**Background**

A surveillance operator needs a camera and radio relay kept over one area for days, above weather and air traffic. Aircraft must rotate crews, and free balloons drift away. It wants an unmanned solar-electric surveillance airship for the lower stratosphere. We are a small balloon works with a light metal shop.

**Goals**

- Float at 20 km with a 36 kg payload that draws 50 W at 18 V.
- Hold station against 9 m/s of wind through a 12-hour night, and against 6.5 m/s day after day.
- Climb at up to 5 m/s without harm to the hull.
- End the flight on command, or by itself when the link is lost, independently of the flight computer.
- Bring payload, batteries and electronics back fit for reuse. The hull may be lost.
- Cost at most €800,000 a ship without payload.

**Constraints**

- Two ships a year.
- Payload case: 380 x 420 x 360 mm high, four M5 threads in its base on 320 x 360 mm. A camera turret 120 mm in diameter stands out below the base and needs a free view down.
- Temperatures from -70 to +50 °C, in thin air and full sun.
- The ship is filled, rigged and leak-tested in a hangar with 70 m length, 22 m width and 20 m height clear. It is launched from an open field with no hangar.
- An air traffic transponder must be carried.
- Our sealing tables take cloth up to 1.5 m wide.
- We have no moulds, press or oven for fibre composites. Bought composite stock is allowed.

---

**Lift at 20 km sets the mass**

Air at 20 km weighs 0.089 kg/m³ and helium 0.012, so each cubic metre lifts 0.077 kg. A hull of about 7,400 m³ lifts 7,400 x 0.077 = 570 kg. I set the budget without gas at 550 kg, which leaves 3.5%. Every later choice is weighed against those 20 kg.

The hangar sets the proportions. At this volume a hull three diameters long is 16.3 m thick, and with fins in scale it stands about 20.6 m high, too high for the hangar. One six diameters long is 77 m, too long for it. I take 64 m by 14 m. At 60 m the hull would lift only 520 kg, while the parts and a parachute for the hull would come to 526 kg.

**One gas chamber, launched limp**

From the ground to 20 km the gas swells 1.225 / 0.089 = 14 times. An air-filled ballonet would have to fill 93% of the hull at launch. Its cloth, some 2,100 m² at 100 g/m², weighs 210 kg, so it is out. The hull is one chamber, launched 7% full with its nose up, and fills as it climbs.

Once full, it must shed gas: 7,400 m³ x 5 m/s / 6,300 m scale height = 5.9 m³/s. A bought relief valve of 200 mm bore in the crown opens at 12 hPa and by estimate passes 7.6 m³/s at 15 hPa. A smaller motor-driven vent trims the height. Its actuator gives 200 N, and the seal needs about 115 N.

At 15 hPa the skin carries 1,500 Pa x 7 m = 10.5 N/mm. The cloth is a 0.2 mm yarn-reinforced polyamide laminate. With 1.5 m tables, 29 gores would be 1,514 mm wide, so there are 30, of 1,463 mm. A 60 mm tape over each seam has 30 mm of bond to each side: 0.35 MPa. Pull and creep tests at +50 °C must still show that cloth and seams hold this.

**Holding station on one propeller**

At 10 m/s the dynamic pressure is 4.4 Pa. With a drag coefficient of 0.026 on 380 m² (volume to the power 2/3) the drag is about 44 N. A 3.8 m three-blade propeller at the tail is laid out for 47 N at 300 rpm and 22 N m.

A frameless motor of 2.4 N m at 4,500 rpm drives it through a 15:1 planetary gearbox, which gives 34 N m after losses. The gearbox is rated for 110 N m. The propeller shaft runs in two 7005 angular-contact bearings.

Moulded blades would need tooling that we lack and that two ships a year can't repay. The blades are routed from laminated spruce, with flanged roots trapped between two milled hub halves, and balance plugs.

**Steering without a rudder**

A 10 m² rudder gives about 25 N at 9 m/s but only 3 N at 3 m/s. A swung propeller pushes sideways even at no airspeed, so the whole drive turns 45° to each side in a gimbal. Two 6804 bearings, 145 mm apart, carry it. About 20 kg of drive overhangs them with 64 N m, and steering at 7°/s with the propeller running adds a gyroscopic 28 N m. With the thrust, that puts up to 650 N on a bearing, against a rating of over 2 kN.

Bringing the drive to 7°/s in one second takes about 1 N m. A worm gear motor of 3.5 N m with 24 to 120 teeth gives 16 N m and holds without power. The array's two axes use the same motor, gears, encoder and board, so there is one set of parts to make and prove.

The gimbal stands on ten posts on the tail ring and comes off with the hull still sealed. Five carbon battens take its weight into the tail cone.

**Sunlight inside the hull**

Cells bonded to the crown would be folded with the limp hull. With the sun 30° high, 1,680 W of flat cells give half, 840 W. A tracking panel inside the hull loses about 30% in the skin but still gives 1,180 W. So sixteen thin-film modules lie on a welded tube frame that hangs from the crown and turns about two axes. Their backing is 2.83 m square, too wide for our tables in one piece, so it is two strips of 1,414 mm, taped from below between the spars. Smooth printed guards cover the drives, because slack cloth lies on them before the hull fills.

**The night's energy**

At 9 m/s the propeller takes about 660 W, payload and electronics 85 W, the battery box 50 W and board heaters 25 W. That is 820 W, or 9.8 kWh in 12 hours. Four 48 V, 58 Ah modules hold 11.1 kWh. They sit in a foam box of their own within the foam-clad pod, so each wall sees only part of the 90 K difference.

**Fins that fold**

Three fins stand as a Y. A fourth would add a third to their mass. Rigid fins can't ride on a limp hull, so each is a cloth on bought 40 mm carbon tubes, hinged on two feet 10 m apart. In one piece the cloth would be 7.1 m wide, so it is joined from five strips, all under 1.5 m as cut, with a 60 mm tape over each seam. Eight guy lines pull it upright as the hull swells. At float a broadside 10 m/s puts 4.4 Pa x 39.5 m² = 170 N on a fin. On the ground it is 14 times that, so the fins stand only in the hangar and are launched folded.

**Trim**

The pod hangs 10.9 m ahead of the hull's middle, where by estimate it balances tail and fins; a 60 m hull would want it 0.6 m further aft. Thin air makes fins weak, so pitch is trimmed by weight. Silicone oil, 9 kg in each of two tanks 42 m apart, is pumped between tail and pod. Moving 7 kg shifts the centre of mass by 7 x 42 / 550 = 0.53 m.

**A pod that comes home**

Everything worth reusing, apart from the drive and array, goes in one pod, designed for up to 170 kg. Its frame is sawn and welded aluminium tube, cheap at two a year. Two curtains inside the hull carry it by eight lines, 210 N each on average. Four separation bolts hold it to a keel frame. A termination board with its own battery and receiver cuts the nose with a fuse, then fires the bolts. A static line opens the parachute.

The hull, with drive and array still at least 525 - 170 = 355 kg, falls without one and could kill someone. That need is missed: the model has no parachute for the hull yet. Before release it needs one of its own, proved by a drop test; scaled from the pod's, which weighs 10 kg, it comes to about 21 kg. Still to be worked out are where the thin cloth can take its pull, when it opens, how it clears the emptying hull, and how its weight is balanced.

**Cables and hoses**

One harness and the oil hose run along the belly to the tail, another harness goes round to the crown, and the fuse has its own cable. All part at pull-away couplings on the pod, keyed so that no plug enters another's socket. Inside, cables pass through the hollow array shafts.

**Building and service**

Valves and array go into the crown gore first. The other gores are joined round them, and both ends are clamped. Loops for lines are sewn to patches on the bench and then bonded on, so no stitch pierces the gas barrier. Fins and keel frame follow, with the leak test. Tail drive, pod and propeller go on last. Foam panels pull off for access to the pod.

**Check against the brief**

- 20 km with 36 kg: not shown yet. The parts add up to an estimated 525 kg, and the hull's parachute adds about 21 kg. Against a lift of 570 kg this leaves 570 - 525 - 21 = 24 kg. But gas kept at 12 hPa over the outside 55 hPa weighs up to 7,400 x 0.012 x 12 / 55 = 19 kg more. The gas fill must be worked out, and each ship must be weighed.
- Payload fit and supply: met. Four M5 on 320 x 360 mm, a 130 mm opening for the turret, and 18 V at up to 20 A for all users.
- 9 m/s for 12 hours: to be tested. By estimate it uses 88% of the batteries.
- 6.5 m/s day after day: to be tested. It needs about 9.8 kWh a day, against some 13 kWh from the array.
- 5 m/s climb: to be tested. By estimate the relief valve passes 7.6 m³/s against 5.9, but hull, array and fins must also unfold unharmed.
- Independent ending: to be tested with the flight computer off, both on command and by the termination board's timer when the link is lost.
- Recovery: missed as yet for the pod. The camera turret stands out 57 mm below the floor foam and the two rod antennas 75 mm, so they would land first. The pod needs crushable feet that reach lower, which aren't in the model yet, and then a drop test with the parachute's opening shock. Missed for some electronics: the propeller's motor controller and three of the five drive boards are lost with the hull. Its parachute must bring them down fit for reuse too, and its drop test must show it.
- -70 to +50 °C: to be tested in a chamber at both ends and at the air pressure of 20 km. Bearings and gearboxes have low-temperature grease. How hot motor, controller and pod get in thin air and full sun is still to be worked out.
- Hangar: met. About 66 m long with the propeller swung, 18.4 m wide and 17.8 m high, in 70 x 22 x 20 m.
- Launch from an open field: to be tested. Pod and tail drive are fitted there and the fins stay folded, but the wind that the limp hull can take must be worked out.
- Transponder: met, carried in the pod.
- Cloth width: met, with gores of 1,463 mm, fin strips of at most 1,493 mm as cut, and array backing in strips of 1,414 mm. The tape on fins and backing, about 0.5 kg, is counted in the 525 kg.
- No composite moulding: met, with spruce blades and bought carbon tube.
- €800,000: not costed. Parts and hours must be priced before release. The reusable pod, routed blades, shared slow drives and lack of moulds serve it.

Weak spots I accept: the array and tail drive, but for their electronics, are given up with the hull, one propeller has no reserve, and the fins can't stand in ground wind.

design.py (build123d, millimetres) builds the pieces and their assembly, and ends with product, the parts list, where each made piece names the folder of its shop programs. Its other words: bodies: what moves as one, the first standing still; joins: how the copies of a body hold; joints: a tree, each at 0 in the pose drawn; couples: gears, screws, belts and cables; cables: drawn only; order: each copy with the way it comes from, and how far; show: about six seconds of the product at work; bends: pressed aside as the other moves; yearly: how many are made in a year; spec: the ratings, loads, sizes and flows of such a product; drives: what moves each axis; tools: tool points with their payload; balances: it walks, flies, swims or balances; unit: two parts of one bought reducer or screw; tolerances: datums, sizes and fits that matter, by piece. Part 1 of 5:

FILE: design.py
"""HiSentinel 80: an unmanned solar-electric airship for 20 km, inflated and rigged for flight."""

import math
from functools import cache, reduce

from build123d import *


# ---------------------------------------------------------------- hull
HULL_LENGTH = 64000
HULL_APOTHEM = 6960  # axis to the middle of a gore; the seams lie on 14 m
GORES = 30
GORE_PITCH = 360 / GORES
RIDGE = 1 / math.cos(math.radians(GORE_PITCH / 2))  # a seam's radius over a gore's
CLOTH = 0.2  # yarn-reinforced polyamide laminate, 100 g/m2
DOUBLER = 0.5  # layered laminate and webbing
TAPE_W = 60  # the tape lies flat on the ridge of its seam
TAPE_TAPER = 3  # degrees a side: each tape narrows at its ends, and runs on under the end rings
NOSE_RUNS = [(37400, 12), (18100, 6.5), (0, 400), (16500, 8), (8400, 34.5), (2000, 29)]  # (radius, degrees) or (0, length)
TAIL_ARC, TAIL_SLOPE = 32600, 29
TAIL_ROLL, TAIL_FLAT_R = 20, 150  # the cloth turns in round the end plate
GORE_END_R = 120
PATCH_D, SMALL_PATCH_D = 340, 220
PATCH_ROWS = {84: (-13900, -3700, 1400, 6600, 18950), 120: (-16750, -3700, 6600, 18950)}  # degrees from the crown: stations
HANDLING_PATCHES = [(19400, 48), (27350, 132), (2250, 156)]  # the far side has the same patches
SMALL_PATCHES = [(-7200, 108), (6600, 108), (10450, 108), (14300, 108), (23700, 108), (9300, 120), (-21800, 120), (2850, 156)]
PATCH_TAIL, TAIL_GAP = (60, 280), 5  # a webbing tail runs from two of the handling patches toward the crown; it ends short of the seam
SPLICE_ROLL, SPLICES_X, SPLICE_L = 96, (-7500, 4600), 1380
LOOP_W, LOOP_FOOT, LOOP_R, LOOP_RISE, LANYARD_L = 100, 60, 10, 13.5, 500
ANCHOR_W, FOLD_R = 40, 3  # on cloth, every rigging line is tied to a sewn loop of webbing

# End fittings and ports
END_D, END_PCD, END_POCKET_D = 290, 266, 232
PLATE_T, PLATE_FLOOR = 16, 4
GASKET_T, GASKET_SQUEEZE, RING_T = 2, 0.5, 6  # a ring's screws are tightened in turn until the gasket has given so much
PORT_DOUBLER_D, RELIEF_DOUBLER_D = 400, 600
SEAT = -DOUBLER - CLOTH - GASKET_T + GASKET_SQUEEZE  # where a port's inner plate lies, under doubler and skin
END_SEAT = -2 * CLOTH - GASKET_T + GASKET_SQUEEZE  # an end plate lies under tapes and skin
RING_THREAD = 10
EDGE_BREAK = 0.3
BOSS_X = 55  # the two M20 x 1.5 bulkhead fittings of an end plate or a tank
PORT_D, PORT_PCD, PORT_HOLE_D, PORT_SCREWS = 160, 136, 112, 12
FEEDTHROUGH_X, TRANSMITTER_AT = 36, (-12, -36)
VENT_X, VENT_BORE, VENT_LIP_D, VENT_LIP_CHAMFER, VENT_SEAT_Z = 7400, 70, 78, 1.6, 8
POPPET_D, POPPET_T, SEAL_T, SEAL_SQUEEZE = 86, 4, 2, 0.3  # the narrow lip sinks in so far at about 115 N
RETAINER_T, SEAL_WASHER, SCREW_SEAL = 2, (6.4, 12, 1.6), (4.5, 7, 1)  # the retainer seats on a washer, in the seal's bore
VENT_POST_H, VENT_STROKE, ACTUATOR_HOLES = 60, 30, 44
ACTUATOR_STROKE = 40  # longer than the vent's, so that the poppet is seated before the end switch stops the rod
ACTUATOR_BORE_L, ACTUATOR_L, ACTUATOR_PLUG_Z = ACTUATOR_STROKE + 30, ACTUATOR_STROKE + 65, ACTUATOR_STROKE + 73
RELIEF_X, RELIEF_BORE = 5900, 200  # passes 7.6 m3/s at 15 hPa and 20 km; a full hull that climbs at 5 m/s sheds 5.9
FUSE_X, FUSE_W, FUSE_L, FUSE_T = 30400, 40, 1300, 6  # the nose is the top of the gas, both in the climb and once the pod has left
CURTAIN_ROLL, CURTAIN_L, CURTAIN_DEPTH, CURTAIN_SCALLOP = 24, 3600, 900, 350
CURTAIN_POINTS = (-1500, -500, 500, 1500)
TAB_W, STRAP_W, STRAP_LEG, STRAP_EYE_R, STRAP_SPLAY = 60, 50, 260, 8, 30  # a webbing strap with an eye is sewn on each tab of a curtain

# ---------------------------------------------------------------- fins
FIN_ROLLS = (60, 180, 300)
FIN_FEET_X = (-26150, -16650)
FIN_TIP_R = 10600
FIN_RAKE = 64  # between each mast and the hinge line
FIN_FOLD = 80
FIN_SPOTS = [(-23400, 8300), (-20800, 8650)]  # guy patches
FIN_SEAMS = [(4965, -25940, -22650), (6425, -25740, -17420), (7830, -25550, -17945), (9235, -25360, -19315)]  # radius, and the ends of the seam's tape
GUY_ROLL = 36
MAST_D, MAST_WALL = 40, 1
SOCKET_D, SOCKET_BORE = 48, 40.3
HEEL_SEAT, HEEL_L, HEEL_NECK, CORNER_SEAT, CORNER_L = 56, 140, (16, 22), 30, 100
CORNER_BALL_R = 26
SLEEVE_R, SLEEVE_WRAP, ROOT_RELIEF, TIP_RELIEF = 20.05, 330, 260, 170
FOOT_PATCH_D, FOOT_PLATE_D, FOOT_PLATE_T = 480, 200, 2
CLEVIS_T, CLEVIS_W, CLEVIS_GAP, CLEVIS_REACH = 4, 26, 32, 28  # reach: from the bends to the pin
PIN_D, BUSH_D, BUSH_L = 8, 12, 31
AXIS_Z = FIN_TIP_R + CORNER_BALL_R  # the lower fin's tip is at the floor

# ---------------------------------------------------------------- tail drive; it is fitted at the launch site
BATTENS, BATTEN_D, BATTEN_L, BATTEN_LOOPS = 5, 20, 2500, (1300, 2400)
BATTEN_SOCKET_D, BATTEN_SOCKET_WALL, BATTEN_SOCKET_L, BATTEN_SEAT = 25, 3, 110, 15
BATTEN_BORE, BATTEN_LEAD_IN = 20.3, 22  # drilled after welding, for a glue line of 0.15
RING_CORNER_R, BASE_POST_H, BASE_POST_EVERY = 20, 15, 3  # posts stand in for every third screw of the tail ring; the drive comes off them with the hull sealed
BASE_UNITS_Y, BASE_UNITS_X = 72, 25  # the driver box on one side, ballast valve and pump on the other
PIVOT_AFT = 170  # from the tail base to the steering pivot
STEER_RANGE, STEER_STOP = 45, 47
CHEEK_T, CHEEK_Z, CHEEK_ROOT_W, CHEEK_NOSE_W, CHEEK_NOSE = 10, 69, 144, 52, 30
CHEEK_SCREWS_Y, CHEEK_DOWELS_Y = (-60, -20, 20, 60), (-40, 40)
STOP_PIN_R, STOP_PIN_D, STOP_PIN_SEAT = 58, 8, 7.97
SWITCH_R, SWITCH_ANGLE = 78, 10
RADIATOR, CONTROLLER, CONTROLLER_X, CONTROLLER_HOLES = (130, 280, 2), (100, 70, 34), 100, (88, 56)
CRADLE_H, CRADLE_W, CRADLE_T, CRADLE_CORNER = 120, 114, 40, 24
TRUNNION_D, TRUNNION_DEPTH = 16, 18
TRUNNION_SEAT_D = 20.02  # a press fit in the 6804 down to -70 C, so that both cheeks carry the drive
MOTOR_PCD, MOTOR_FLANGE_D, MOTOR_BODY_D, MOTOR_SPIGOT_D = 102, 114, 93, 90
MOTOR_END_Z, STATOR_SEAT_Z, MOTOR_BEARINGS_Z = 90, 68, (8, 77)
WAVE_WASHER_H = 1.2  # as fitted
FIN_GROOVES, FIN_GROOVE_W, FIN_PITCH, FIN_CHAMFER = 5, 8, 10.5, 0.4  # cooling fins of the motor housing
MOTOR_CABLE_Y = 37
STATOR_D, STATOR_BORE, STACK_L, WINDING_H, ROTOR_BORE, AIR_GAP = 85, 63, 23, 5.5, 51, 0.6
GEARBOX_D, GEARBOX_END_Z, GEARBOX_SPIGOT_D, GEARBOX_PCD, GEARBOX_RATIO = 80, 205, 60, 70, 15
SHAFT_BEARINGS_Z, SHAFT_START_Z, SHAFT_SHOULDER_Z = (290, 433), 243, 271
SLEEVE_D, SLEEVE_BORE = 30, 26  # the lock nut clamps both inner rings on this sleeve, whose length sets their preload
KEY, KEY_L, KEY_Z = 6, 22, 257  # DIN 6885 for a 20 mm shaft
COUPLING_D, COUPLING_Z, COUPLING_L, COUPLING_SCREW_Z = 36, 209, 61.5, 16
PROP_Z = 480  # from the pivot to the plane of the blades
HUB_T, HUB_R, HUB_ARM_W, HUB_PCD, HUB_BOLT = 22, 120, 80, 64, (100, 32)
ROOT_T, ROOT_SHANK_W, ROOT_HEAD_W, ROOT_HEAD, ROOT_FILLET = 36, 46, 70, (42, 72), 5.5
BLADES = 3  # the three of a set are cut from one laminate, and weigh the same within 2%
BALANCE_ROWS, BALANCE_D, BALANCE_DEPTH = (3, 4), 20, 9  # pockets at these rows take up to 66 g m a blade, 2.8% of its moment
BLADE_ROWS = [  # radius, chord, thickness, pitch angle, how much of an aerofoil the section is
    (130, 72, 72, 45, 0), (260, 132, 54, 45, 0.6), (450, 215, 38, 43, 1), (700, 260, 28, 36, 1), (1000, 265, 22, 28.5, 1),
    (1300, 240, 18, 23, 1), (1600, 190, 14, 19.5, 1), (1900, 90, 9, 17, 1)]  # 47 N at 300 rpm and 10 m/s in the air of 20 km, for 22 N m

# ---------------------------------------------------------------- the gearing that steering, azimuth and elevation share
MODULE, WHEEL_TEETH, PINION_TEETH, BACKLASH = 1.5, 120, 24, 0.12
CENTRES = MODULE * (WHEEL_TEETH + PINION_TEETH) / 2
GEAR_Z, GEAR_W = 7, 8
WHEEL_BORE, WHEEL_PCD, WHEEL_WINDOW = 24, 40, (32, 70)
PINION_HUB_D, PINION_SCREW_Z = 20, 3.8
GEAR_MOTOR_HOLES = [(x, y) for x in (-35, 13) for y in (-15, 15)]
READER_HOLES = [(37.57, -14), (37.57, 14)]
ENCODER_LIFT = 0.3
SLEW_T, SLEW_PCD, SLEW_BODY_D, SLEW_L, SLEW_POST_H = 4, 50, 40, 34, 40
SLEW_FLANGE_Z, SLEW_BORE = 24, 11
SLEW_OUTLINE = [(-136, 10), (-84, 63), (26, 65), (128, 45), (164, 10)]
SLEW_EYES_X, SLEW_BOX_X = (-122, 150), -72
BOARD_T, AXIS_BOARD, AXIS_BOARD_HOLES = 1.6, (80, 56), (72, 48)
AXIS_PLUGS = {"bus in": (-22.5, 1), "bus out": (-5.4, 1), "motor": (7.6, 1), "encoder": (20, 1), "limit 1": (-20, -1), "limit 2": (-6, -1), "valve": (18, -1)}  # place, and which long edge
BOX, BOX_WALL, BOX_BOSS_Z, BOX_EAR_X = (92, 68, 25), 2, 7, 52
BOX_SLOT, BOX_SLOT_Z, LID_PLAY, SKIRT_L, SKIRT_Z, NOTCH_W = (64, 13), 14.5, 0.3, 72, 4, 8
PLUG_Z = BOX_BOSS_Z + BOARD_T + 3.5
GUARD_X, GUARD_Y, GUARD_Z, GUARD_WALL, GUARD_CORNER_R, GUARD_EDGE_R = (-146, 178), (-136, 99), (-102, 18), 2, 70, 30  # keeps the slack hull off a slew drive
GUARD_WINDOW, GUARD_WINDOW_X, GUARD_NOTCH_W, GUARD_NOTCH_Z = (92, 64), -20, 18, -32
GUARD_SCREWS, GUARD_LUG = [(x, side * 18) for x in (-118, 145) for side in (1, -1)], (14, 8)

# ---------------------------------------------------------------- solar array, inside the hull
ARRAY_X, ARRAY_Z = 25830, 300  # its mount on the crown, and its middle over the axis
ELEVATION, LINK_SWING = 45, 5
LINK, LINK_L, LINK_HOLES, LINK_EYE_D = 30, 560, (500, 530), 9  # it hangs loosely on its pin
YOKE_T, YOKE_W, YOKE_Y, YOKE_HOLES_Z, YOKE_FOOT = 3, 40, 35, (170, 140), (11, 53)
ARM, ARM_L, ARM_EYE_X = 40, 2400, 1170
TUBE_WALL, LIGHT_WALL = 1.5, 1
PANEL_R, SPAR, SPAR_L, EDGE_TUBE = 2000, 40, 4100, 20
BACKING_TAPE = (80, 1380)  # its ends, from the panel's middle: it lies between the spars and an edge tube
SPAR_DROP, SPAR_BOLTS_X = 13, (2005, 2035)  # the spar lies under the axis, so that the panel balances
BRACKET_X, BRACKET_T, BRACKET_W = 2079, 4, 60
MODULE_SIDE, MODULE_PITCH, MODULE_T = 680, 700, 0.6
SWIVEL_DROP, LINE_D, EYE_T = 4700, 3, 3

# ---------------------------------------------------------------- equipment pod; it is hung on at the launch site
POD_X = 10900  # puts the centre of mass under the centre of buoyancy
KEEL_TUBE, KEEL_WALL, RAIL_L, RAIL_Y, KEEL_TIES_X = 25, 2, 1900, 350, (-450, 450)
KEEL_POINTS, STRAP_FOOT = (-800, -270, 270, 800), 80  # here a strap holds each rail from outside, and a line from a curtain pulls from inside
RIVET_NUT_HOLE, RIVET_NUT_HEAD, RIVET_NUT_L = 11, (16, 1.5), 12  # M8, as set
HANGER_SPACER, HANGER_BOLT_L = (10, 20, 25), 45  # bore, outside, height; glass-epoxy, so that little heat leaves by the hangers
BEAM_WALL, BEAM_L, BEAM_HOLES, BRIDLE_Y = 3, 750, (10, 18), 260  # a bolt has 1 mm of play to each side, in both walls
BEAM_TOP = -DOUBLER - KEEL_TUBE - RIVET_NUT_HEAD[1] - HANGER_SPACER[2]
POD_L, POD_W, POD_H, POD_TUBE = 1800, 600, 440, 20
POD_TOP = BEAM_TOP - KEEL_TUBE
POD_BOTTOM = POD_TOP - POD_H
BEAMS_X = (KEEL_TUBE / 2 - POD_L / 2, POD_L / 2 - KEEL_TUBE / 2)
POD_POSTS_X, POD_BEARERS_X = (-890, 0, 890), (-890, -740, -470, 0, 160, 320, 470, 890)
BRACE_SPREAD = 217  # two braces at 45 degrees form a V in each bay; from its middle to theirs
DECK_T, DECK_W, DECK_RIVETS_Y = 1.5, 556, (-255, 0, 255)
FOAM_T, FOAM_HOLE_D, BOLT_LEAD_AT = 25, 18, (845, POD_H - 90)
KEEL_PATCH = (2400, 1000)
PANEL_X, PANEL_H, PANEL_FITTINGS_X, PANEL_FITTINGS_Z = (-270, 10), 110, (-230, -175, -120, -65), 64
PANEL_RIVETS = [(-250, 10), (-130, 10), (-20, 10), (0, 50), (0, 95)]
PACK, PACK_SCREWS_Z = (230, 650), (POD_BOTTOM + 70, POD_BOTTOM + 270)
RIP_RING, STATIC_LINE_X = (-100, 14), -1100  # the ring, from the pod's aft end and over the pack; the line's loop on the keel patch
BATTERY_X, BATTERY_PITCH, BATTERY_PLAY, PLUG_SLOT = 246, 124, 1, (76, 20)
TANK_D, TANK_L, TANK_WALL, TANK_END_T, TANK_BACK = 250, 394, 1, 3, 5.5
DIP_D, DIP_BEND_R, DIP_START, DIP_LEGS = 8, 24, -13, (20, 42)  # it reaches the lowest point of a tank
VENT_LEGS, VENT_ROLLS = (350, 42), (0, -75)  # tail tank, pod tank: each ends over the oil both in level flight and with the nose up
TANK_GAP = 0.4  # the shell's welded seam
TANK_AT, TANK_BRACKET_W, TANK_BRACKET_FOOT, TANK_SCREWS = (-740, -130, 140), 160, 50, (-60, -30, 30, 60)
SADDLE_Y, TURRET_D = 220, 120
FLIGHT_BOARD, FLIGHT_BOARD_AT = (150, 110), (-330, 78)
CUT_BOARD, CUT_BOARD_AT = (110, 80), (-400, -32)
FLIGHT_PLUGS = {"supply": (-56, 48), "stop": (-38, 48), "tail": (-19, 48), "array": (0, 48), "pod": (19, 48), "contactor": (36, 48), "sensors": (54, 48),
                "valve 1": (-54, -48), "valve 2": (-38, -48), "termination": (-22, -48), "modem": (-3, -48), "transponder": (15, -48), "payload": (32, -48), "navigation": (50, -48)}
SUPPLY_PEG, SUPPLY_PEG_D = (-5.62, -3.48), 1.8  # Molex Mega-Fit header: its polarising peg, from the middle of its pins
CUT_PLUGS = {"battery": (-39, -33), "safety": (-26, -33), "receiver": (8, -33), "flight": (28, -33), "fuse": (-38, 34), **{f"bolt {k + 1}": (20 * k - 18, 34) for k in range(4)}}
BOARD_POST_H, BOARD_INSET = 8, 4
POD_BOXES = [(-270, -70), (-270, -170)]
ANTENNAS = [(-290, 200), (-405, -252)]  # transponder, termination receiver
UNITS = {  # length, width, height, inset of the four M5 inserts in the base, places on the deck
    "Payload": (380, 420, 360, 30, [(680, 0)]),
    "Battery": (410, 120, 180, 20, [(BATTERY_X, BATTERY_PITCH * (k - 1.5)) for k in range(4)]),
    "Solar charger": (200, 120, 60, 12, [(-125, 185)]),
    "DC converter": (120, 70, 35, 10, [(-100, 70)]),
    "Contactor": (90, 60, 55, 10, [(-100, -20)]),
    "Transponder": (140, 60, 35, 10, [(-100, -110)]),
    "Satellite modem": (150, 80, 40, 10, [(-100, -200)]),
    "Navigation unit": (70, 50, 25, 8, [(-400, 200)]),
    "Termination battery": (105, 55, 28, 8, [(-400, -130)]),
    "Termination receiver": (60, 40, 20, 8, [(-405, -205)]),
    "Ballast pump": (70, 130, 70, 10, [(-540, -180)]),
    "Ballast valve": (46, 36, 60, 8, [(-540, -40), (-540, 40)]),
}
HARNESS_ROLL, HARNESS_LOOPS_X = 192, (-30850, -29400, -26000, -22500, -19000, -15500, -11000, -7500, -4000, -500, 3000, 6500)
GIRTH_X, GIRTH_LOOPS = POD_X - 2200, (216, 252, 288, 324)
CROWN_ROLL, CROWN_LOOPS_X = 348, (12000, 15000, 18000, 21500, 24500, 27200, 29400)

# ---------------------------------------------------------------- standard parts
PITCH = {3: 0.5, 4: 0.7, 5: 0.8, 6: 1, 8: 1.25, 12: 1.5, 16: 2, 20: 1.5}  # M12 and M20 have fine pitches
CLEAR = {3: 3.4, 4: 4.5, 5: 5.5, 6: 6.6, 8: 8.5, 12: 12.5, 20: 20.5}
CAP_HEAD = {3: (5.5, 2.5), 4: (7, 3), 5: (8.5, 4), 6: (10, 5)}  # head, key
BUTTON_HEAD = {4: (7.6, 2.2, 2.5), 5: (9.5, 2.75, 3)}  # head, height, key
NYLOC = {5: (8, 4.7, 6.2), 6: (10, 5.2, 7), 8: (13, 6.8, 9.2)}  # across flats, hexagon, height
THIN_NUT = {8: (13, 4), 12: (18, 6), 20: (24, 3)}  # across flats, height
BEARING_PLAY = 0.02  # H7 seats with retaining compound; at -70 C the aluminium closes to 0.015 tight on a 32 mm ring
BEARINGS = {"6804": (20, 32, 7, 23.8), "6002": (15, 32, 9, 20.4), "7005": (25, 47, 12, 32)}  # bore, outside, width, inner ring
SMALL_SEAT, LARGE_SEAT = (BEARINGS[name][1] + BEARING_PLAY for name in ("6804", "7005"))
BONDED_SEAL_T = 1.5
SPACER = (5.3, 10)  # bore, outside; for M5

UP = (Align.CENTER, Align.CENTER, Align.MIN)
DOWN = (Align.CENTER, Align.CENTER, Align.MAX)
FLIP = Rot(180, 0, 0)


# ================================================================ shared geometry
def sin(degrees):
    return math.sin(math.radians(degrees))


def cos(degrees):
    return math.cos(math.radians(degrees))


def circle_of(pcd, count, start=0):
    return [(pcd / 2 * cos(start + 360 * k / count), pcd / 2 * sin(start + 360 * k / count)) for k in range(count)]


def corners_of(length, width, x=0, y=0):
    return [(x + i * length / 2, y + j * width / 2) for i in (-1, 1) for j in (-1, 1)]


def step(at, radius, amount):
    """(x, z, heading) after a straight (radius 0) or a turn; a turn to the left has both figures negative."""
    x, z, heading = at
    if not radius:
        return x + amount * cos(heading), z + amount * sin(heading), heading
    return x + radius * (sin(heading) - sin(heading - amount)), z + radius * (cos(heading - amount) - cos(heading)), heading - amount


def path(start, runs):
    out = []
    for run in runs:
        out.append((start, *run))
        start = step(start, *run)
    return out


def beside(at, by, spread=1):
    x, z, heading = at
    slope = math.atan2(spread * sin(heading), cos(heading))
    return x - by * math.sin(slope), z * spread + by * math.cos(slope)


def strip(runs, inner, outer, spread=1):
    """The section, on XZ, of a sheet that follows a path."""
    with BuildSketch(Plane.XZ) as section:
        with BuildLine():
            for by in (inner, outer):
                for at, radius, amount in runs:
                    points = [beside(step(at, radius, amount * share), by, spread) for share in (0, 0.5, 1)]
                    ThreePointArc(*points) if radius else Line(points[0], points[2])
            for at in (runs[0][0], step(*runs[-1])):
                Line(beside(at, inner, spread), beside(at, outer, spread))
        make_face()
    return section.sketch


def chamfered(profile):
    """(radius, z) corners of a turned profile of (diameter, z) or (diameter, z, chamfer)."""
    points, out = [Vector(p[0] / 2, p[1]) for p in profile], []
    for k, (p, here) in enumerate(zip(profile, points)):
        sides = (points[k - 1], points[(k + 1) % len(points)])
        out += [here + (other - here).normalized() * p[2] for other in sides] if len(p) > 2 else [here]
    return [(p.X, p.Y) for p in out]


def half_section(profile):
    with BuildSketch(Plane.XZ) as section:
        Polygon(*chamfered(profile), align=None)
    return section.sketch


@cache
def tapped(d, depth):
    """The room of a blind tapped hole that goes down from z = 0."""
    core, floor = d - PITCH[d], depth + 2.5 * PITCH[d]
    with BuildPart() as room:
        revolve(half_section([(0, 0), (d, 0), (d, -depth), (core, -depth), (core, -floor), (0, -floor - 0.3 * core)]), Axis.Z)
    return room.part


@cache
def drilled(d, depth):
    with BuildPart() as room:
        revolve(half_section([(0, 0), (d, 0), (d, -depth), (0, -depth - 0.3 * d)]), Axis.Z)
    return room.part


def gear_outline(teeth):
    """Involute teeth of 20 degrees, the first on +x."""
    pitch_r = MODULE * teeth / 2
    base_r, tip_r, root_r = pitch_r * cos(20), pitch_r + MODULE, pitch_r - 1.25 * MODULE
    involute = lambda r: math.tan(math.acos(min(base_r / r, 1))) - math.acos(min(base_r / r, 1))
    half = lambda r: math.degrees((math.pi * MODULE / 2 - BACKLASH) / (2 * pitch_r) + involute(pitch_r) - involute(r))
    foot_r = max(base_r, root_r)
    at = lambda r, side, k=0: (r * cos(360 * k / teeth + side * half(r)), r * sin(360 * k / teeth + side * half(r)))
    with BuildLine() as tooth:
        for side in (-1, 1):
            ThreePointArc(at(foot_r, side), at((foot_r + tip_r) / 2, side), at(tip_r, side))
            if foot_r > root_r:
                Line(at(root_r, side), at(foot_r, side))
        RadiusArc(at(tip_r, -1), at(tip_r, 1), -tip_r)
        RadiusArc(at(root_r, 1), at(root_r, -1, 1), -root_r)
    return Face(Wire([edge.rotate(Axis.Z, 360 * k / teeth) for k in range(teeth) for edge in tooth.edges()]))


def disc(d, thickness, bore=0, holes=(), hole_d=0):
    with BuildPart() as plate:
        with BuildSketch():
            Circle(d / 2)
            if bore:
                Circle(bore / 2, mode=Mode.SUBTRACT)
            if holes:
                with Locations(*holes):
                    Circle(hole_d / 2, mode=Mode.SUBTRACT)
        extrude(amount=thickness)
    return plate.part


def box_tube(side, wall, start, end, holes_y=(), holes_z=()):
    """Square tube along x, with (x, diameter) holes through both walls."""
    with BuildPart() as tube:
        with BuildSketch(Plane.YZ.offset(start)):
            Rectangle(side, side)
            Rectangle(side - 2 * wall, side - 2 * wall, mode=Mode.SUBTRACT)
        extrude(amount=end - start)
        for holes, turn in ((holes_y, (90, 0, 0)), (holes_z, (0, 0, 0))):
            for x, d in holes:
                with Locations((x, 0, 0)):
                    Cylinder(d / 2, 2 * side, rotation=turn, mode=Mode.SUBTRACT)
    return tube.part


@cache
def meridian():
    """The middle line of a gore, from tail to nose."""
    start = (CLOTH - HULL_LENGTH / 2, GORE_END_R, 90)
    lip_runs = [(0, TAIL_FLAT_R - GORE_END_R), (TAIL_ROLL, 90 - TAIL_SLOPE)]
    lip = step(*path(start, lip_runs)[-1])
    cone = (HULL_APOTHEM - TAIL_ARC * (1 - cos(TAIL_SLOPE)) - lip[1]) / sin(TAIL_SLOPE)
    shoulder = step(step(lip, 0, cone), TAIL_ARC, TAIL_SLOPE)
    nose = reduce(lambda at, run: step(at, *run), NOSE_RUNS, (0, HULL_APOTHEM, 0))
    middle = HULL_LENGTH / 2 - CLOTH - nose[0] - shoulder[0]
    return path(start, [*lip_runs, (0, cone), (TAIL_ARC, TAIL_SLOPE), (0, middle), *NOSE_RUNS, (0, nose[1] - GORE_END_R)])


def skin(x):
    """Frame on the crown gore at station x: z outward, x forward."""
    at, radius, _ = [run for run in meridian() if run[0][0] <= x][-1]
    amount = at[2] - math.degrees(math.asin(sin(at[2]) - (x - at[0]) / radius)) if radius else (x - at[0]) / cos(at[2])
    _, r, heading = step(at, radius, amount)
    return Location((x, 0, r), (0, -heading, 0))


# ================================================================ envelope
def sector(degrees):
    """So many degrees to each side of the crown, seen along the hull."""
    high = 1.1 * HULL_APOTHEM
    half = high * math.tan(math.radians(degrees))
    with BuildSketch(Plane.YZ) as wedge:
        Polygon((0, 0), (half, high), (-half, high), align=None)
    return wedge.sketch


@cache
def make_gore():
    with BuildPart() as gore:
        extrude(strip(meridian(), -CLOTH, 0), amount=HULL_APOTHEM * sin(GORE_PITCH), both=True)
        extrude(sector(GORE_PITCH / 2), amount=HULL_LENGTH, both=True, mode=Mode.INTERSECT)
        with BuildSketch(Plane.YZ):
            with Locations((0, END_PCD / 2)):
                Circle(CLEAR[5] / 2)
        extrude(amount=HULL_LENGTH, both=True, mode=Mode.SUBTRACT)
    return gore.part


@cache
def make_crown_gore():
    with BuildPart() as gore:
        add(make_gore())
        with BuildSketch(Plane(skin(VENT_X)), Plane(skin(ARRAY_X))):  # ports of the vent and the array mount
            Circle(PORT_HOLE_D / 2)
            with PolarLocations(PORT_PCD / 2, PORT_SCREWS):
                Circle(CLEAR[5] / 2)
        extrude(amount=5, both=True, mode=Mode.SUBTRACT)
        with BuildSketch(Plane(skin(RELIEF_X))):  # port of the relief valve
            Circle(GORE_END_R)
            with PolarLocations(END_PCD / 2, GORES):
                Circle(CLEAR[5] / 2)
        extrude(amount=5, both=True, mode=Mode.SUBTRACT)
    return gore.part


@cache
def make_seam_tape():
    runs = []
    for start, radius, amount in meridian():
        parts = math.ceil(amount / 2) if radius > TAIL_ROLL else 1
        runs += [(step(start, radius, amount * k / parts), radius, amount / parts) for k in range(parts)]
    with BuildPart() as tape:
        extrude(strip(runs, 0, CLOTH, RIDGE), amount=TAPE_W / 2, both=True)
        extrude(sector(TAPE_TAPER), amount=HULL_LENGTH, both=True, mode=Mode.INTERSECT)
    return tape.part


@cache
def make_load_patch():
    return disc(PATCH_D, DOUBLER)


@cache
def make_small_patch():
    return disc(SMALL_PATCH_D, DOUBLER)


@cache
def make_foot_patch():
    return disc(FOOT_PATCH_D, DOUBLER)


@cache
def make_keel_patch():
    with BuildPart() as patch:
        with BuildSketch():
            RectangleRounded(*KEEL_PATCH, 200)
        extrude(amount=DOUBLER)
    return patch.part


def slab(width, length, thickness):
    with BuildPart() as part:
        Box(width, length, thickness, align=UP)
    return part.part


@cache
def make_splice_tape():
    return slab(TAPE_W, SPLICE_L, CLOTH)


@cache
def make_patch_tail():
    return slab(*PATCH_TAIL, DOUBLER)


def webbing(width, foot, rise, span, crown):
    """A band with two feet that arches over y; span is the room between its legs, and crown the runs that join them."""
    bend = FOLD_R + DOUBLER
    side = [(0, foot), (-bend, -90), (0, rise - bend)]
    with BuildPart() as band:
        extrude(strip(path((-foot - bend - span / 2, 0, 0), [*side, *crown, *side[::-1]]), 0, DOUBLER), amount=width / 2, both=True)
    return band.part


@cache
def make_loop():
    """It holds a batten, the harness or a handling line."""
    return webbing(LOOP_W, LOOP_FOOT, LOOP_RISE, 2 * LOOP_R, [(LOOP_R, 180)])


@cache
def make_anchor_loop():
    return webbing(ANCHOR_W, LOOP_FOOT, LOOP_RISE, 2 * LOOP_R, [(LOOP_R, 180)])


@cache
def make_rail_strap():
    return webbing(STRAP_W, STRAP_FOOT, KEEL_TUBE - FOLD_R, KEEL_TUBE + 2 * FOLD_R, [(FOLD_R, 90), (0, KEEL_TUBE), (FOLD_R, 90)])


STRAP_SIDE = [(0, STRAP_LEG + 10), (-STRAP_EYE_R, -STRAP_SPLAY), (0, (STRAP_EYE_R * (2 * cos(STRAP_SPLAY) - 1) - CLOTH / 2) / sin(STRAP_SPLAY))]
STRAP_RUNS = path((CLOTH / 2, STRAP_LEG, -90), [*STRAP_SIDE, (STRAP_EYE_R, 180 + 2 * STRAP_SPLAY), *STRAP_SIDE[::-1]])
STRAP_END = step(STRAP_RUNS[3][0], STRAP_EYE_R, 90 + STRAP_SPLAY)[1] - DOUBLER


@cache
def make_curtain_strap():
    """Its legs lie on both faces of a curtain's tab, whose edge is at z = 0; the eye hangs below."""
    with BuildPart() as strap:
        extrude(strip(STRAP_RUNS, 0, DOUBLER), amount=STRAP_W / 2, both=True)
    return strap.part


@cache
def make_curtain():
    """Spreads the pod's weight along a gore, from inside."""
    with BuildPart() as curtain:
        extrude(strip(path((-100, 0, 0), [(0, 97), (3, 90), (0, CURTAIN_DEPTH - 3)]), -CLOTH, 0), amount=CURTAIN_L / 2, both=True)
        with BuildSketch(Plane.YZ):
            with BuildLine():
                edge, low, tab = CURTAIN_L / 2, -CURTAIN_DEPTH + 10, TAB_W / 2
                Polyline((CURTAIN_POINTS[0] - tab, low), (-edge, -60), (-edge, 10), (edge, 10), (edge, -60), (CURTAIN_POINTS[-1] + tab, low))
                for y in CURTAIN_POINTS:
                    Line((y - tab, low), (y + tab, low))
                for a, b in zip(CURTAIN_POINTS, CURTAIN_POINTS[1:]):
                    ThreePointArc((a + tab, low), ((a + b) / 2, low + CURTAIN_SCALLOP), (b - tab, low))
            make_face()
        extrude(amount=200, both=True, mode=Mode.INTERSECT)
    return curtain.part


# ================================================================ end fittings, ports and vent
END_PLATE = [(0, -PLATE_T), (END_D, -PLATE_T, 3), (END_D, 0, 1), (END_POCKET_D, 0, 0.5), (END_POCKET_D, PLATE_FLOOR - PLATE_T), (0, PLATE_FLOOR - PLATE_T)]
ARRAY_MOUNT = [(0, -PLATE_T), (PORT_D, -PLATE_T, 3), (PORT_D, 0, 1), (0, 0)]
VENT_BODY = [(VENT_BORE, -PLATE_T, 3), (PORT_D, -PLATE_T, 3), (PORT_D, 0, 1), (VENT_LIP_D, 0),
             (VENT_LIP_D, VENT_SEAT_Z - SEAT, VENT_LIP_CHAMFER), (VENT_BORE, VENT_SEAT_Z - SEAT, VENT_LIP_CHAMFER)]
END_HOLES, PORT_HOLES, BOSSES = circle_of(END_PCD, GORES), circle_of(PORT_PCD, PORT_SCREWS), [(-BOSS_X, 0), (BOSS_X, 0)]


@cache
def make_end_plate():
    with BuildPart() as plate:
        revolve(half_section(END_PLATE), Axis.Z)
        with Locations(*END_HOLES):  # blind, so that no gas passes the screws
            add(tapped(5, RING_THREAD), mode=Mode.SUBTRACT)
        with Locations(*BOSSES):
            Hole(CLEAR[20] / 2)
    return plate.part


@cache
def make_end_gasket():
    return disc(END_D - 2, GASKET_T, 2 * GORE_END_R, END_HOLES, CLEAR[5])


@cache
def make_nose_ring():
    return disc(END_D, RING_T, 2 * GORE_END_R, END_HOLES, CLEAR[5])


@cache
def make_relief_doubler():
    return disc(RELIEF_DOUBLER_D, DOUBLER, 2 * GORE_END_R, END_HOLES, CLEAR[5])


@cache
def make_port_doubler():
    return disc(PORT_DOUBLER_D, DOUBLER, PORT_HOLE_D, PORT_HOLES, CLEAR[5])


@cache
def make_port_gasket():
    return disc(PORT_D - 2, GASKET_T, PORT_HOLE_D, PORT_HOLES, CLEAR[5])


@cache
def make_port_ring():
    return disc(PORT_D, RING_T, PORT_HOLE_D, PORT_HOLES, CLEAR[5])


@cache
def make_array_mount():
    with BuildPart() as mount:
        revolve(half_section(ARRAY_MOUNT), Axis.Z)
        with Locations(*PORT_HOLES):
            add(tapped(5, RING_THREAD), mode=Mode.SUBTRACT)
        with Locations((-FEEDTHROUGH_X, 0), TRANSMITTER_AT):
            Hole(10)  # M20 x 1.5
    return mount.part


@cache
def make_vent_body():
    with BuildPart() as body:
        revolve(half_section(VENT_BODY), Axis.Z)
        with Locations(*PORT_HOLES):
            add(tapped(5, RING_THREAD), mode=Mode.SUBTRACT)
    return body.part


@cache
def make_poppet():
    return disc(POPPET_D, POPPET_T, CLEAR[4])


@cache
def make_poppet_seal():
    return disc(POPPET_D, SEAL_T, SEAL_WASHER[1] + 0.5)


@cache
def make_seal_retainer():
    return disc(VENT_BORE - 10, RETAINER_T, CLEAR[4])


@cache
def make_vent_bridge():
    with BuildPart() as bridge:
        with BuildSketch():
            RegularPolygon(PORT_PCD / 2 + 18, 3)
            fillet(vertices(), 9)
            Circle(5, mode=Mode.SUBTRACT)
            with PolarLocations(PORT_PCD / 2, 3):
                Circle(CLEAR[5] / 2, mode=Mode.SUBTRACT)
            with GridLocations(0, ACTUATOR_HOLES, 1, 2):
                Circle(2, mode=Mode.SUBTRACT)  # M4
        extrude(amount=POPPET_T)
    return bridge.part


# ================================================================ fins
def clevis_pin(lean):
    """Frame of a clevis's pin: x along it."""
    return Location((0, 0, 2 * CLEVIS_T), (0, lean, 0)) * Pos(0, 0, CLEVIS_REACH)


def clevis(lean):
    middle_r, base = 1.5 * CLEVIS_T, (CLEVIS_GAP - 2 * CLEVIS_T) / cos(lean)
    leg = CLEVIS_REACH + CLEVIS_W
    start = step(step((-base / 2, CLEVIS_T / 2, 180), middle_r, 90 + lean), 0, leg)
    runs = path((*start[:2], start[2] - 180), [(0, leg), (-middle_r, -90 - lean), (0, base), (-middle_r, -90 + lean), (0, leg)])
    with BuildPart() as part:
        extrude(strip(runs, -CLEVIS_T / 2, CLEVIS_T / 2), amount=CLEVIS_W / 2, both=True)
        with BuildSketch(Plane(clevis_pin(lean) * Plane.YZ.location)):
            Rectangle(2 * CLEVIS_W, 2 * CLEVIS_W, align=(Align.CENTER, Align.MIN))
            Circle(CLEVIS_W / 2, mode=Mode.SUBTRACT)
            Circle(PIN_D / 2 + 0.1)
        extrude(amount=CLEVIS_GAP, both=True, mode=Mode.SUBTRACT)
    return part.part


FOOT_LEAN = (skin(FIN_FEET_X[1]).orientation.Y - skin(FIN_FEET_X[0]).orientation.Y) / 2
FEET = [skin(FIN_FEET_X[0]), skin(FIN_FEET_X[1]) * Rot(0, 0, 180)]
HEELS = [foot * Pos(0, 0, DOUBLER + FOOT_PLATE_T) * clevis_pin(FOOT_LEAN) for foot in FEET]
MASTS = [heel * Rot(0, 90 - FIN_RAKE, 0) for heel in HEELS]  # z runs up the mast
MAST_L = [(FIN_TIP_R - mast.position.Z) / mast.z_axis.direction.Z for mast in MASTS]
TIPS = [(mast * Pos(0, 0, length)).position for mast, length in zip(MASTS, MAST_L)]
TIP_L = (TIPS[1] - TIPS[0]).length
CORNER_ANGLES = [180 - math.degrees(math.acos(side * mast.z_axis.direction.X)) for side, mast in zip((1, -1), MASTS)]


@cache
def make_fin_clevis():
    return clevis(FOOT_LEAN)


@cache
def make_link_clevis():
    return clevis(0)


@cache
def make_foot_plate():
    return disc(FOOT_PLATE_D, FOOT_PLATE_T, 0, circle_of(125, 6), 40)  # the bond keys through the holes


PIVOT_BUSH = [(PIN_D + 0.1, -BUSH_L / 2, 0.3), (BUSH_D, -BUSH_L / 2, 0.4), (BUSH_D, BUSH_L / 2, 0.4), (PIN_D + 0.1, BUSH_L / 2, 0.3)]


@cache
def make_pivot_bush():
    with BuildPart() as bush:
        revolve(half_section(PIVOT_BUSH), Axis.Z)
    return bush.part


@cache
def make_mast_heel():
    along = Plane(Rot(0, 90 - FIN_RAKE, 0))
    with BuildPart() as heel:
        Cylinder(12, BUSH_L - 1, rotation=(0, 90, 0))
        with BuildSketch(along):
            RectangleRounded(*HEEL_NECK, 3)
        extrude(amount=HEEL_SEAT)
        with BuildSketch(along.offset(HEEL_SEAT - 6)):
            Circle(SOCKET_D / 2)
        extrude(amount=HEEL_L - HEEL_SEAT + 6)
        with BuildSketch(along.offset(HEEL_SEAT)):
            Circle(SOCKET_BORE / 2)
        extrude(amount=HEEL_L, mode=Mode.SUBTRACT)
        chamfer(heel.edges().filter_by(GeomType.CIRCLE).group_by(along.location.z_axis)[-1], 0.8)
        Cylinder(BUSH_D / 2 + 0.1, 2 * BUSH_L, rotation=(0, 90, 0), mode=Mode.SUBTRACT)
    return heel.part


def fin_corner(angle):
    """Joins the tip batten, along +x, to a mast."""
    arms = [Plane(Rot(0, 90, 0)), Plane(Rot(0, 90 + angle, 0))]
    with BuildPart() as corner:
        Sphere(CORNER_BALL_R, rotation=(90, 0, 0))
        with BuildSketch(*[arm.offset(5) for arm in arms]):
            Circle(SOCKET_D / 2)
        extrude(amount=CORNER_L - 5)
        with BuildSketch(*[arm.offset(CORNER_SEAT) for arm in arms]):
            Circle(SOCKET_BORE / 2)
        extrude(amount=CORNER_L, mode=Mode.SUBTRACT)
        for arm in arms:
            chamfer(corner.edges().filter_by(GeomType.CIRCLE).group_by(arm.location.z_axis)[-1], 0.8)
    return corner.part


@cache
def make_aft_corner():
    return fin_corner(CORNER_ANGLES[0])


@cache
def make_fore_corner():
    return fin_corner(CORNER_ANGLES[1])


@cache
def fin_cloth():
    """The whole cloth: it follows the hull at its root, with a sleeve round each tube."""
    rim = [HEELS[1].position, TIPS[1], TIPS[0], HEELS[0].position]
    reliefs = [ROOT_RELIEF, TIP_RELIEF, TIP_RELIEF, ROOT_RELIEF]
    shoulder = meridian()[4][0]
    with BuildPart() as cloth:
        with BuildSketch(Plane.XZ.offset(SLEEVE_R)):
            Polygon(*[(p.X, p.Z) for p in rim], align=None)
            with Locations((shoulder[0], shoulder[1] - TAIL_ARC)):
                Circle(TAIL_ARC, mode=Mode.SUBTRACT)
            for p, relief in zip(rim, reliefs):
                with Locations((p.X, p.Z)):
                    Circle(relief, mode=Mode.SUBTRACT)
        extrude(amount=CLOTH)
        for a, b, first, last in zip(rim, rim[1:], reliefs, reliefs[1:]):
            way = (b - a).normalized()
            with BuildSketch(Plane(a, x_dir=way, z_dir=way.cross(Vector(0, -1, 0)))):
                with Locations((first, SLEEVE_R)):
                    Rectangle((b - a).length - first - last, CLOTH, align=Align.MIN)
            revolve(axis=Axis(a, way), revolution_arc=SLEEVE_WRAP)
    return cloth.part


def fin_strip(k):
    """The k-th strip of a fin's cloth, from the hull outward; with its sleeves laid flat, each is under 1.5 m wide."""
    bounds = [0, *[r for r, _, _ in FIN_SEAMS], 2 * FIN_TIP_R]
    with BuildPart() as strip_part:
        add(fin_cloth())
        with Locations((0, 0, bounds[k])):
            Box(2 * HULL_LENGTH, 4 * MAST_D, bounds[k + 1] - bounds[k], align=UP, mode=Mode.INTERSECT)
    return strip_part.part


@cache
def make_fin_strip_1():
    return fin_strip(0)


@cache
def make_fin_strip_2():
    return fin_strip(1)


@cache
def make_fin_strip_3():
    return fin_strip(2)


@cache
def make_fin_strip_4():
    return fin_strip(3)


@cache
def make_fin_strip_5():
    return fin_strip(4)


def fin_tape(k):
    _, start, end = FIN_SEAMS[k]
    return slab(end - start, TAPE_W, CLOTH)


@cache
def make_fin_tape_1():
    return fin_tape(0)


@cache
def make_fin_tape_2():
    return fin_tape(1)


@cache
def make_fin_tape_3():
    return fin_tape(2)


@cache
def make_fin_tape_4():
    return fin_tape(3)


# ================================================================ tail base and gimbal
CONE = meridian()[2][0]
BATTEN_R = CONE[1] - (CONE[0] + HULL_LENGTH / 2) * math.tan(math.radians(TAIL_SLOPE)) + LOOP_RISE / cos(TAIL_SLOPE)
CHEEK_MID = CHEEK_Z + CHEEK_T / 2
BASE_SCREWS = [(side * CHEEK_MID, y) for side in (1, -1) for y in CHEEK_SCREWS_Y]
BASE_DOWELS = [(side * CHEEK_MID, y) for side in (1, -1) for y in CHEEK_DOWELS_Y]
BOX_EARS = [(-BOX_EAR_X, 0), (BOX_EAR_X, 0)]
BASE_POSTS = END_HOLES[::BASE_POST_EVERY]


def inserts(name):
    length, width, _, inset, _ = UNITS[name]
    return corners_of(length - 2 * inset, width - 2 * inset)


def tail_ring_outline():
    with BuildSketch() as outline:
        RegularPolygon(BATTEN_R + RING_CORNER_R / cos(180 / BATTENS), BATTENS)
        fillet(vertices(), RING_CORNER_R)
    return outline.sketch


@cache
def make_tail_ring():
    """Clamps the tail's gas seal, and carries the sockets of the battens. Its rim and bore are broken on both faces."""
    with BuildPart() as ring:
        with BuildSketch():
            add(tail_ring_outline())
            Circle(GORE_END_R, mode=Mode.SUBTRACT)
            with Locations(*END_HOLES):
                Circle(CLEAR[5] / 2, mode=Mode.SUBTRACT)
        extrude(amount=RING_T)
    return ring.part


@cache
def make_tail_base():
    with BuildPart() as base:
        with BuildSketch():
            Circle(END_D / 2)
            with Locations(*BASE_POSTS, *BASE_SCREWS, *[(x + side * BASE_UNITS_X, y - BASE_UNITS_Y) for side in (1, -1) for x, y in inserts("Ballast valve")]):
                Circle(CLEAR[5] / 2, mode=Mode.SUBTRACT)
            with Locations(*BASE_DOWELS):
                Circle(2.5, mode=Mode.SUBTRACT)
            with Locations(*[(x, y + BASE_UNITS_Y) for x, y in BOX_EARS]):
                Circle(2, mode=Mode.SUBTRACT)  # M4
            with Locations(*BOSSES):
                Circle(12, mode=Mode.SUBTRACT)
            RectangleRounded(60, 70, 15, mode=Mode.SUBTRACT)
        extrude(amount=RING_T)
    return base.part


@cache
def make_batten_socket():
    with BuildPart() as socket:
        with BuildSketch(Plane.XY.offset(-BATTEN_SOCKET_D)):
            Circle(BATTEN_SOCKET_D / 2)
            Circle(BATTEN_SOCKET_D / 2 - BATTEN_SOCKET_WALL, mode=Mode.SUBTRACT)
        extrude(amount=BATTEN_SOCKET_L + BATTEN_SOCKET_D)
        split(bisect_by=Plane(Rot(0, TAIL_SLOPE, 0)), keep=Keep.TOP)
        with Locations((0, 0, BATTEN_SOCKET_L)):
            add(drilled(BATTEN_BORE, BATTEN_SOCKET_L - BATTEN_SEAT), mode=Mode.SUBTRACT)
            CounterSinkHole(BATTEN_BORE / 2, BATTEN_LEAD_IN / 2, BATTEN_D, 90)
    return socket.part


def cheek_outline():
    with BuildSketch() as outline:
        Polygon((PIVOT_AFT, CHEEK_ROOT_W / 2), (-CHEEK_NOSE, CHEEK_NOSE_W / 2), (-CHEEK_NOSE, -CHEEK_NOSE_W / 2), (PIVOT_AFT, -CHEEK_ROOT_W / 2), align=None)
        fillet(vertices().group_by(Axis.X)[0], 24)
    return outline.sketch


def pinion_pocket():
    """Room for the pinion's hub and the motor's screws."""
    with BuildSketch() as pocket:
        with Locations((CENTRES, 11)):
            RectangleRounded(44, 62, 7)
    return pocket.sketch


def cheek():
    """z = 0 is the inner face; the root at +x is screwed and dowelled to the tail base."""
    outside, width = SMALL_SEAT, BEARINGS["6804"][2]
    with BuildPart() as part:
        extrude(cheek_outline(), amount=CHEEK_T)
        Cylinder(outside / 2, width, align=UP, mode=Mode.SUBTRACT)
        Hole(outside / 2 - 2)
        chamfer(part.edges().filter_by(GeomType.CIRCLE).filter_by(lambda e: abs(e.radius - outside / 2) < 0.01).sort_by(Axis.Z)[0], 0.5)
        root = Plane((PIVOT_AFT, 0, CHEEK_T / 2), x_dir=(0, 1, 0), z_dir=(1, 0, 0))
        with Locations(*[root.location * Pos(y, 0) for y in CHEEK_SCREWS_Y]):
            add(tapped(5, 16), mode=Mode.SUBTRACT)
        with Locations(*[root.location * Pos(y, 0) for y in CHEEK_DOWELS_Y]):
            add(drilled(5, 10), mode=Mode.SUBTRACT)
    return part.part


CHEEK_MOTOR_HOLES = [(CENTRES + y, -x) for x, y in GEAR_MOTOR_HOLES]
SWITCHES = [(SWITCH_R * cos(SWITCH_ANGLE), side * SWITCH_R * sin(SWITCH_ANGLE)) for side in (1, -1)]
KEY_SLOT_W = 8


@cache
def make_upper_cheek():
    with BuildPart() as part:
        add(cheek())
        extrude(pinion_pocket(), amount=CHEEK_T - SLEW_T, mode=Mode.SUBTRACT)
        with Locations((CENTRES, 0, 0)):  # lets a key reach the pinion's set screw
            Box(PIVOT_AFT, KEY_SLOT_W, CHEEK_T - SLEW_T, align=(Align.MIN, Align.CENTER, Align.MIN), mode=Mode.SUBTRACT)
            Hole(7)
        with Locations(*CHEEK_MOTOR_HOLES):
            Hole(CLEAR[4] / 2)
        with Locations(*READER_HOLES):
            Hole(1.5)  # M3
        with Locations(*SWITCHES):
            Hole(4)  # M8 x 1
        with Locations((STOP_PIN_R, 0)):
            Hole(STOP_PIN_SEAT / 2)
    return part.part


@cache
def make_lower_cheek():
    with BuildPart() as part:
        add(cheek())
        with Locations(*corners_of(*CONTROLLER_HOLES, CONTROLLER_X)):
            Hole(2)  # M4
    return part.part


@cache
def make_radiator():
    with BuildPart() as plate:
        with BuildSketch():
            RectangleRounded(*RADIATOR[:2], 20)
            with Locations(*corners_of(*CONTROLLER_HOLES)):
                Circle(CLEAR[4] / 2, mode=Mode.SUBTRACT)
        extrude(amount=RADIATOR[2])
    return plate.part


def cradle_outline():
    with BuildSketch() as outline:
        Rectangle(CRADLE_H, CRADLE_W)
        chamfer(vertices(), CRADLE_CORNER)
    return outline.sketch


WHEEL_HOLES, MOTOR_HOLES = circle_of(WHEEL_PCD, 4, 45), circle_of(MOTOR_PCD, 4, 45)
CRADLE_BORES = [(MOTOR_SPIGOT_D, 3), (BEARINGS["6002"][1], CRADLE_T / 2 - MOTOR_BEARINGS_Z[0] + WAVE_WASHER_H), (24, 15)]  # diameter, depth from the aft face; the bearing slides in its H7 seat, on a wave washer
CRADLE_POCKET = (58, 21)


@cache
def make_cradle():
    """Swings on the trunnions along x, and is the motor's forward end shield."""
    with BuildPart() as cradle:
        extrude(cradle_outline(), amount=CRADLE_T / 2, both=True)
        with Locations((0, 0, CRADLE_T / 2)):
            for d, depth in CRADLE_BORES:
                Cylinder(d / 2, depth, align=DOWN, mode=Mode.SUBTRACT)
        with Locations((0, 0, -CRADLE_T / 2)):
            Cylinder(CRADLE_POCKET[0] / 2, CRADLE_POCKET[1], align=UP, mode=Mode.SUBTRACT)
        with Locations(*MOTOR_HOLES):
            Hole(CLEAR[5] / 2)
        with Locations((0, MOTOR_CABLE_Y)):
            Hole(5)
        top, bottom = (Location((side * CRADLE_H / 2, 0, 0), (0, side * 90, 0)) for side in (1, -1))
        with Locations(top, bottom):
            CounterSinkHole(TRUNNION_D / 2, TRUNNION_D / 2 + 0.5, TRUNNION_DEPTH + 2, 90)
            with Locations((0, 0, -TRUNNION_DEPTH - 2)):
                Cone(0, TRUNNION_D / 2 - 0.1, 0.3 * TRUNNION_D, align=DOWN, mode=Mode.SUBTRACT)  # the drill's point
        with Locations(*[top * Pos(*p) for p in WHEEL_HOLES]):
            add(tapped(5, 10), mode=Mode.SUBTRACT)
    return cradle.part


COLLAR_Z = CHEEK_Z - CRADLE_H / 2
TRUNNION = [(0, -TRUNNION_DEPTH), (TRUNNION_D + 0.05, -TRUNNION_DEPTH, 0.8), (TRUNNION_D + 0.05, 0), (WHEEL_BORE - 0.03, 0, 0.3), (WHEEL_BORE - 0.03, COLLAR_Z, 0.4),
            (TRUNNION_SEAT_D, COLLAR_Z), (TRUNNION_SEAT_D, COLLAR_Z + CHEEK_T + ENCODER_LIFT, 0.5), (15, COLLAR_Z + CHEEK_T + ENCODER_LIFT), (15, COLLAR_Z + CHEEK_T + 19, 0.5), (0, COLLAR_Z + CHEEK_T + 19)]


@cache
def make_trunnion():
    with BuildPart() as trunnion:
        revolve(half_section(TRUNNION), Axis.Z)
    return trunnion.part

# ================================================================ propeller drive; z runs aft from the pivot
MOTOR_GROOVES_Z = [CRADLE_T / 2 + 10 + FIN_PITCH * k for k in range(FIN_GROOVES)]
MOTOR_HOUSING = [(STATOR_D + 0.06, CRADLE_T / 2 - 2.7, 0.5), (MOTOR_SPIGOT_D - 0.04, CRADLE_T / 2 - 2.7, 0.5), (MOTOR_SPIGOT_D - 0.04, CRADLE_T / 2), (MOTOR_FLANGE_D, CRADLE_T / 2, 0.5),
                 (MOTOR_FLANGE_D, MOTOR_END_Z, 0.5), (GEARBOX_SPIGOT_D - 0.04, MOTOR_END_Z), (GEARBOX_SPIGOT_D - 0.04, MOTOR_END_Z + 3, 0.5), (26, MOTOR_END_Z + 3, 0.5),
                 (26, MOTOR_BEARINGS_Z[1] + 9), (SMALL_SEAT, MOTOR_BEARINGS_Z[1] + 9), (SMALL_SEAT, MOTOR_BEARINGS_Z[1], 0.5), (82.6, MOTOR_BEARINGS_Z[1]), (82.6, STATOR_SEAT_Z), (STATOR_D + 0.06, STATOR_SEAT_Z)]


@cache
def make_motor_housing():
    with BuildPart() as housing:
        revolve(half_section(MOTOR_HOUSING), Axis.Z)
        with BuildSketch(Plane.XZ):
            with Locations(*[(MOTOR_BODY_D / 2, z) for z in MOTOR_GROOVES_Z]):
                Rectangle(MOTOR_FLANGE_D, FIN_GROOVE_W, align=Align.MIN)
        revolve(axis=Axis.Z, mode=Mode.SUBTRACT)
        rims = housing.edges().filter_by(GeomType.CIRCLE).filter_by(lambda e: abs(e.radius - MOTOR_FLANGE_D / 2) < 0.01)
        chamfer(rims.sort_by(Axis.Z)[1:-1], FIN_CHAMFER)
        with Locations(*[(x, y, z) for x, y in MOTOR_HOLES for z in (CRADLE_T / 2 + 10, MOTOR_END_Z)]):
            Cylinder(2.5, 10, align=DOWN, mode=Mode.SUBTRACT)  # M5
    return housing.part


ROTOR_SHAFT = [(0, MOTOR_BEARINGS_Z[0]), (15, MOTOR_BEARINGS_Z[0], 0.5), (15, MOTOR_BEARINGS_Z[0] + 9), (20, MOTOR_BEARINGS_Z[0] + 9, 0.3), (20, STATOR_SEAT_Z - STACK_L - 2),
               (ROTOR_BORE - 0.04, STATOR_SEAT_Z - STACK_L - 2, 0.8), (ROTOR_BORE - 0.04, STATOR_SEAT_Z + 2), (55, STATOR_SEAT_Z + 2, 0.3), (55, STATOR_SEAT_Z + 5, 0.3), (20, STATOR_SEAT_Z + 5),
               (20, MOTOR_BEARINGS_Z[1], 0.3), (15, MOTOR_BEARINGS_Z[1]), (15, MOTOR_BEARINGS_Z[1] + 10, 0.3), (14, MOTOR_BEARINGS_Z[1] + 10), (14, MOTOR_END_Z + 28, 0.5), (0, MOTOR_END_Z + 28)]


@cache
def make_rotor_shaft():
    with BuildPart() as shaft:
        revolve(half_section(ROTOR_SHAFT), Axis.Z)
    return shaft.part


SHAFT_END_Z = SHAFT_BEARINGS_Z[1] + 12
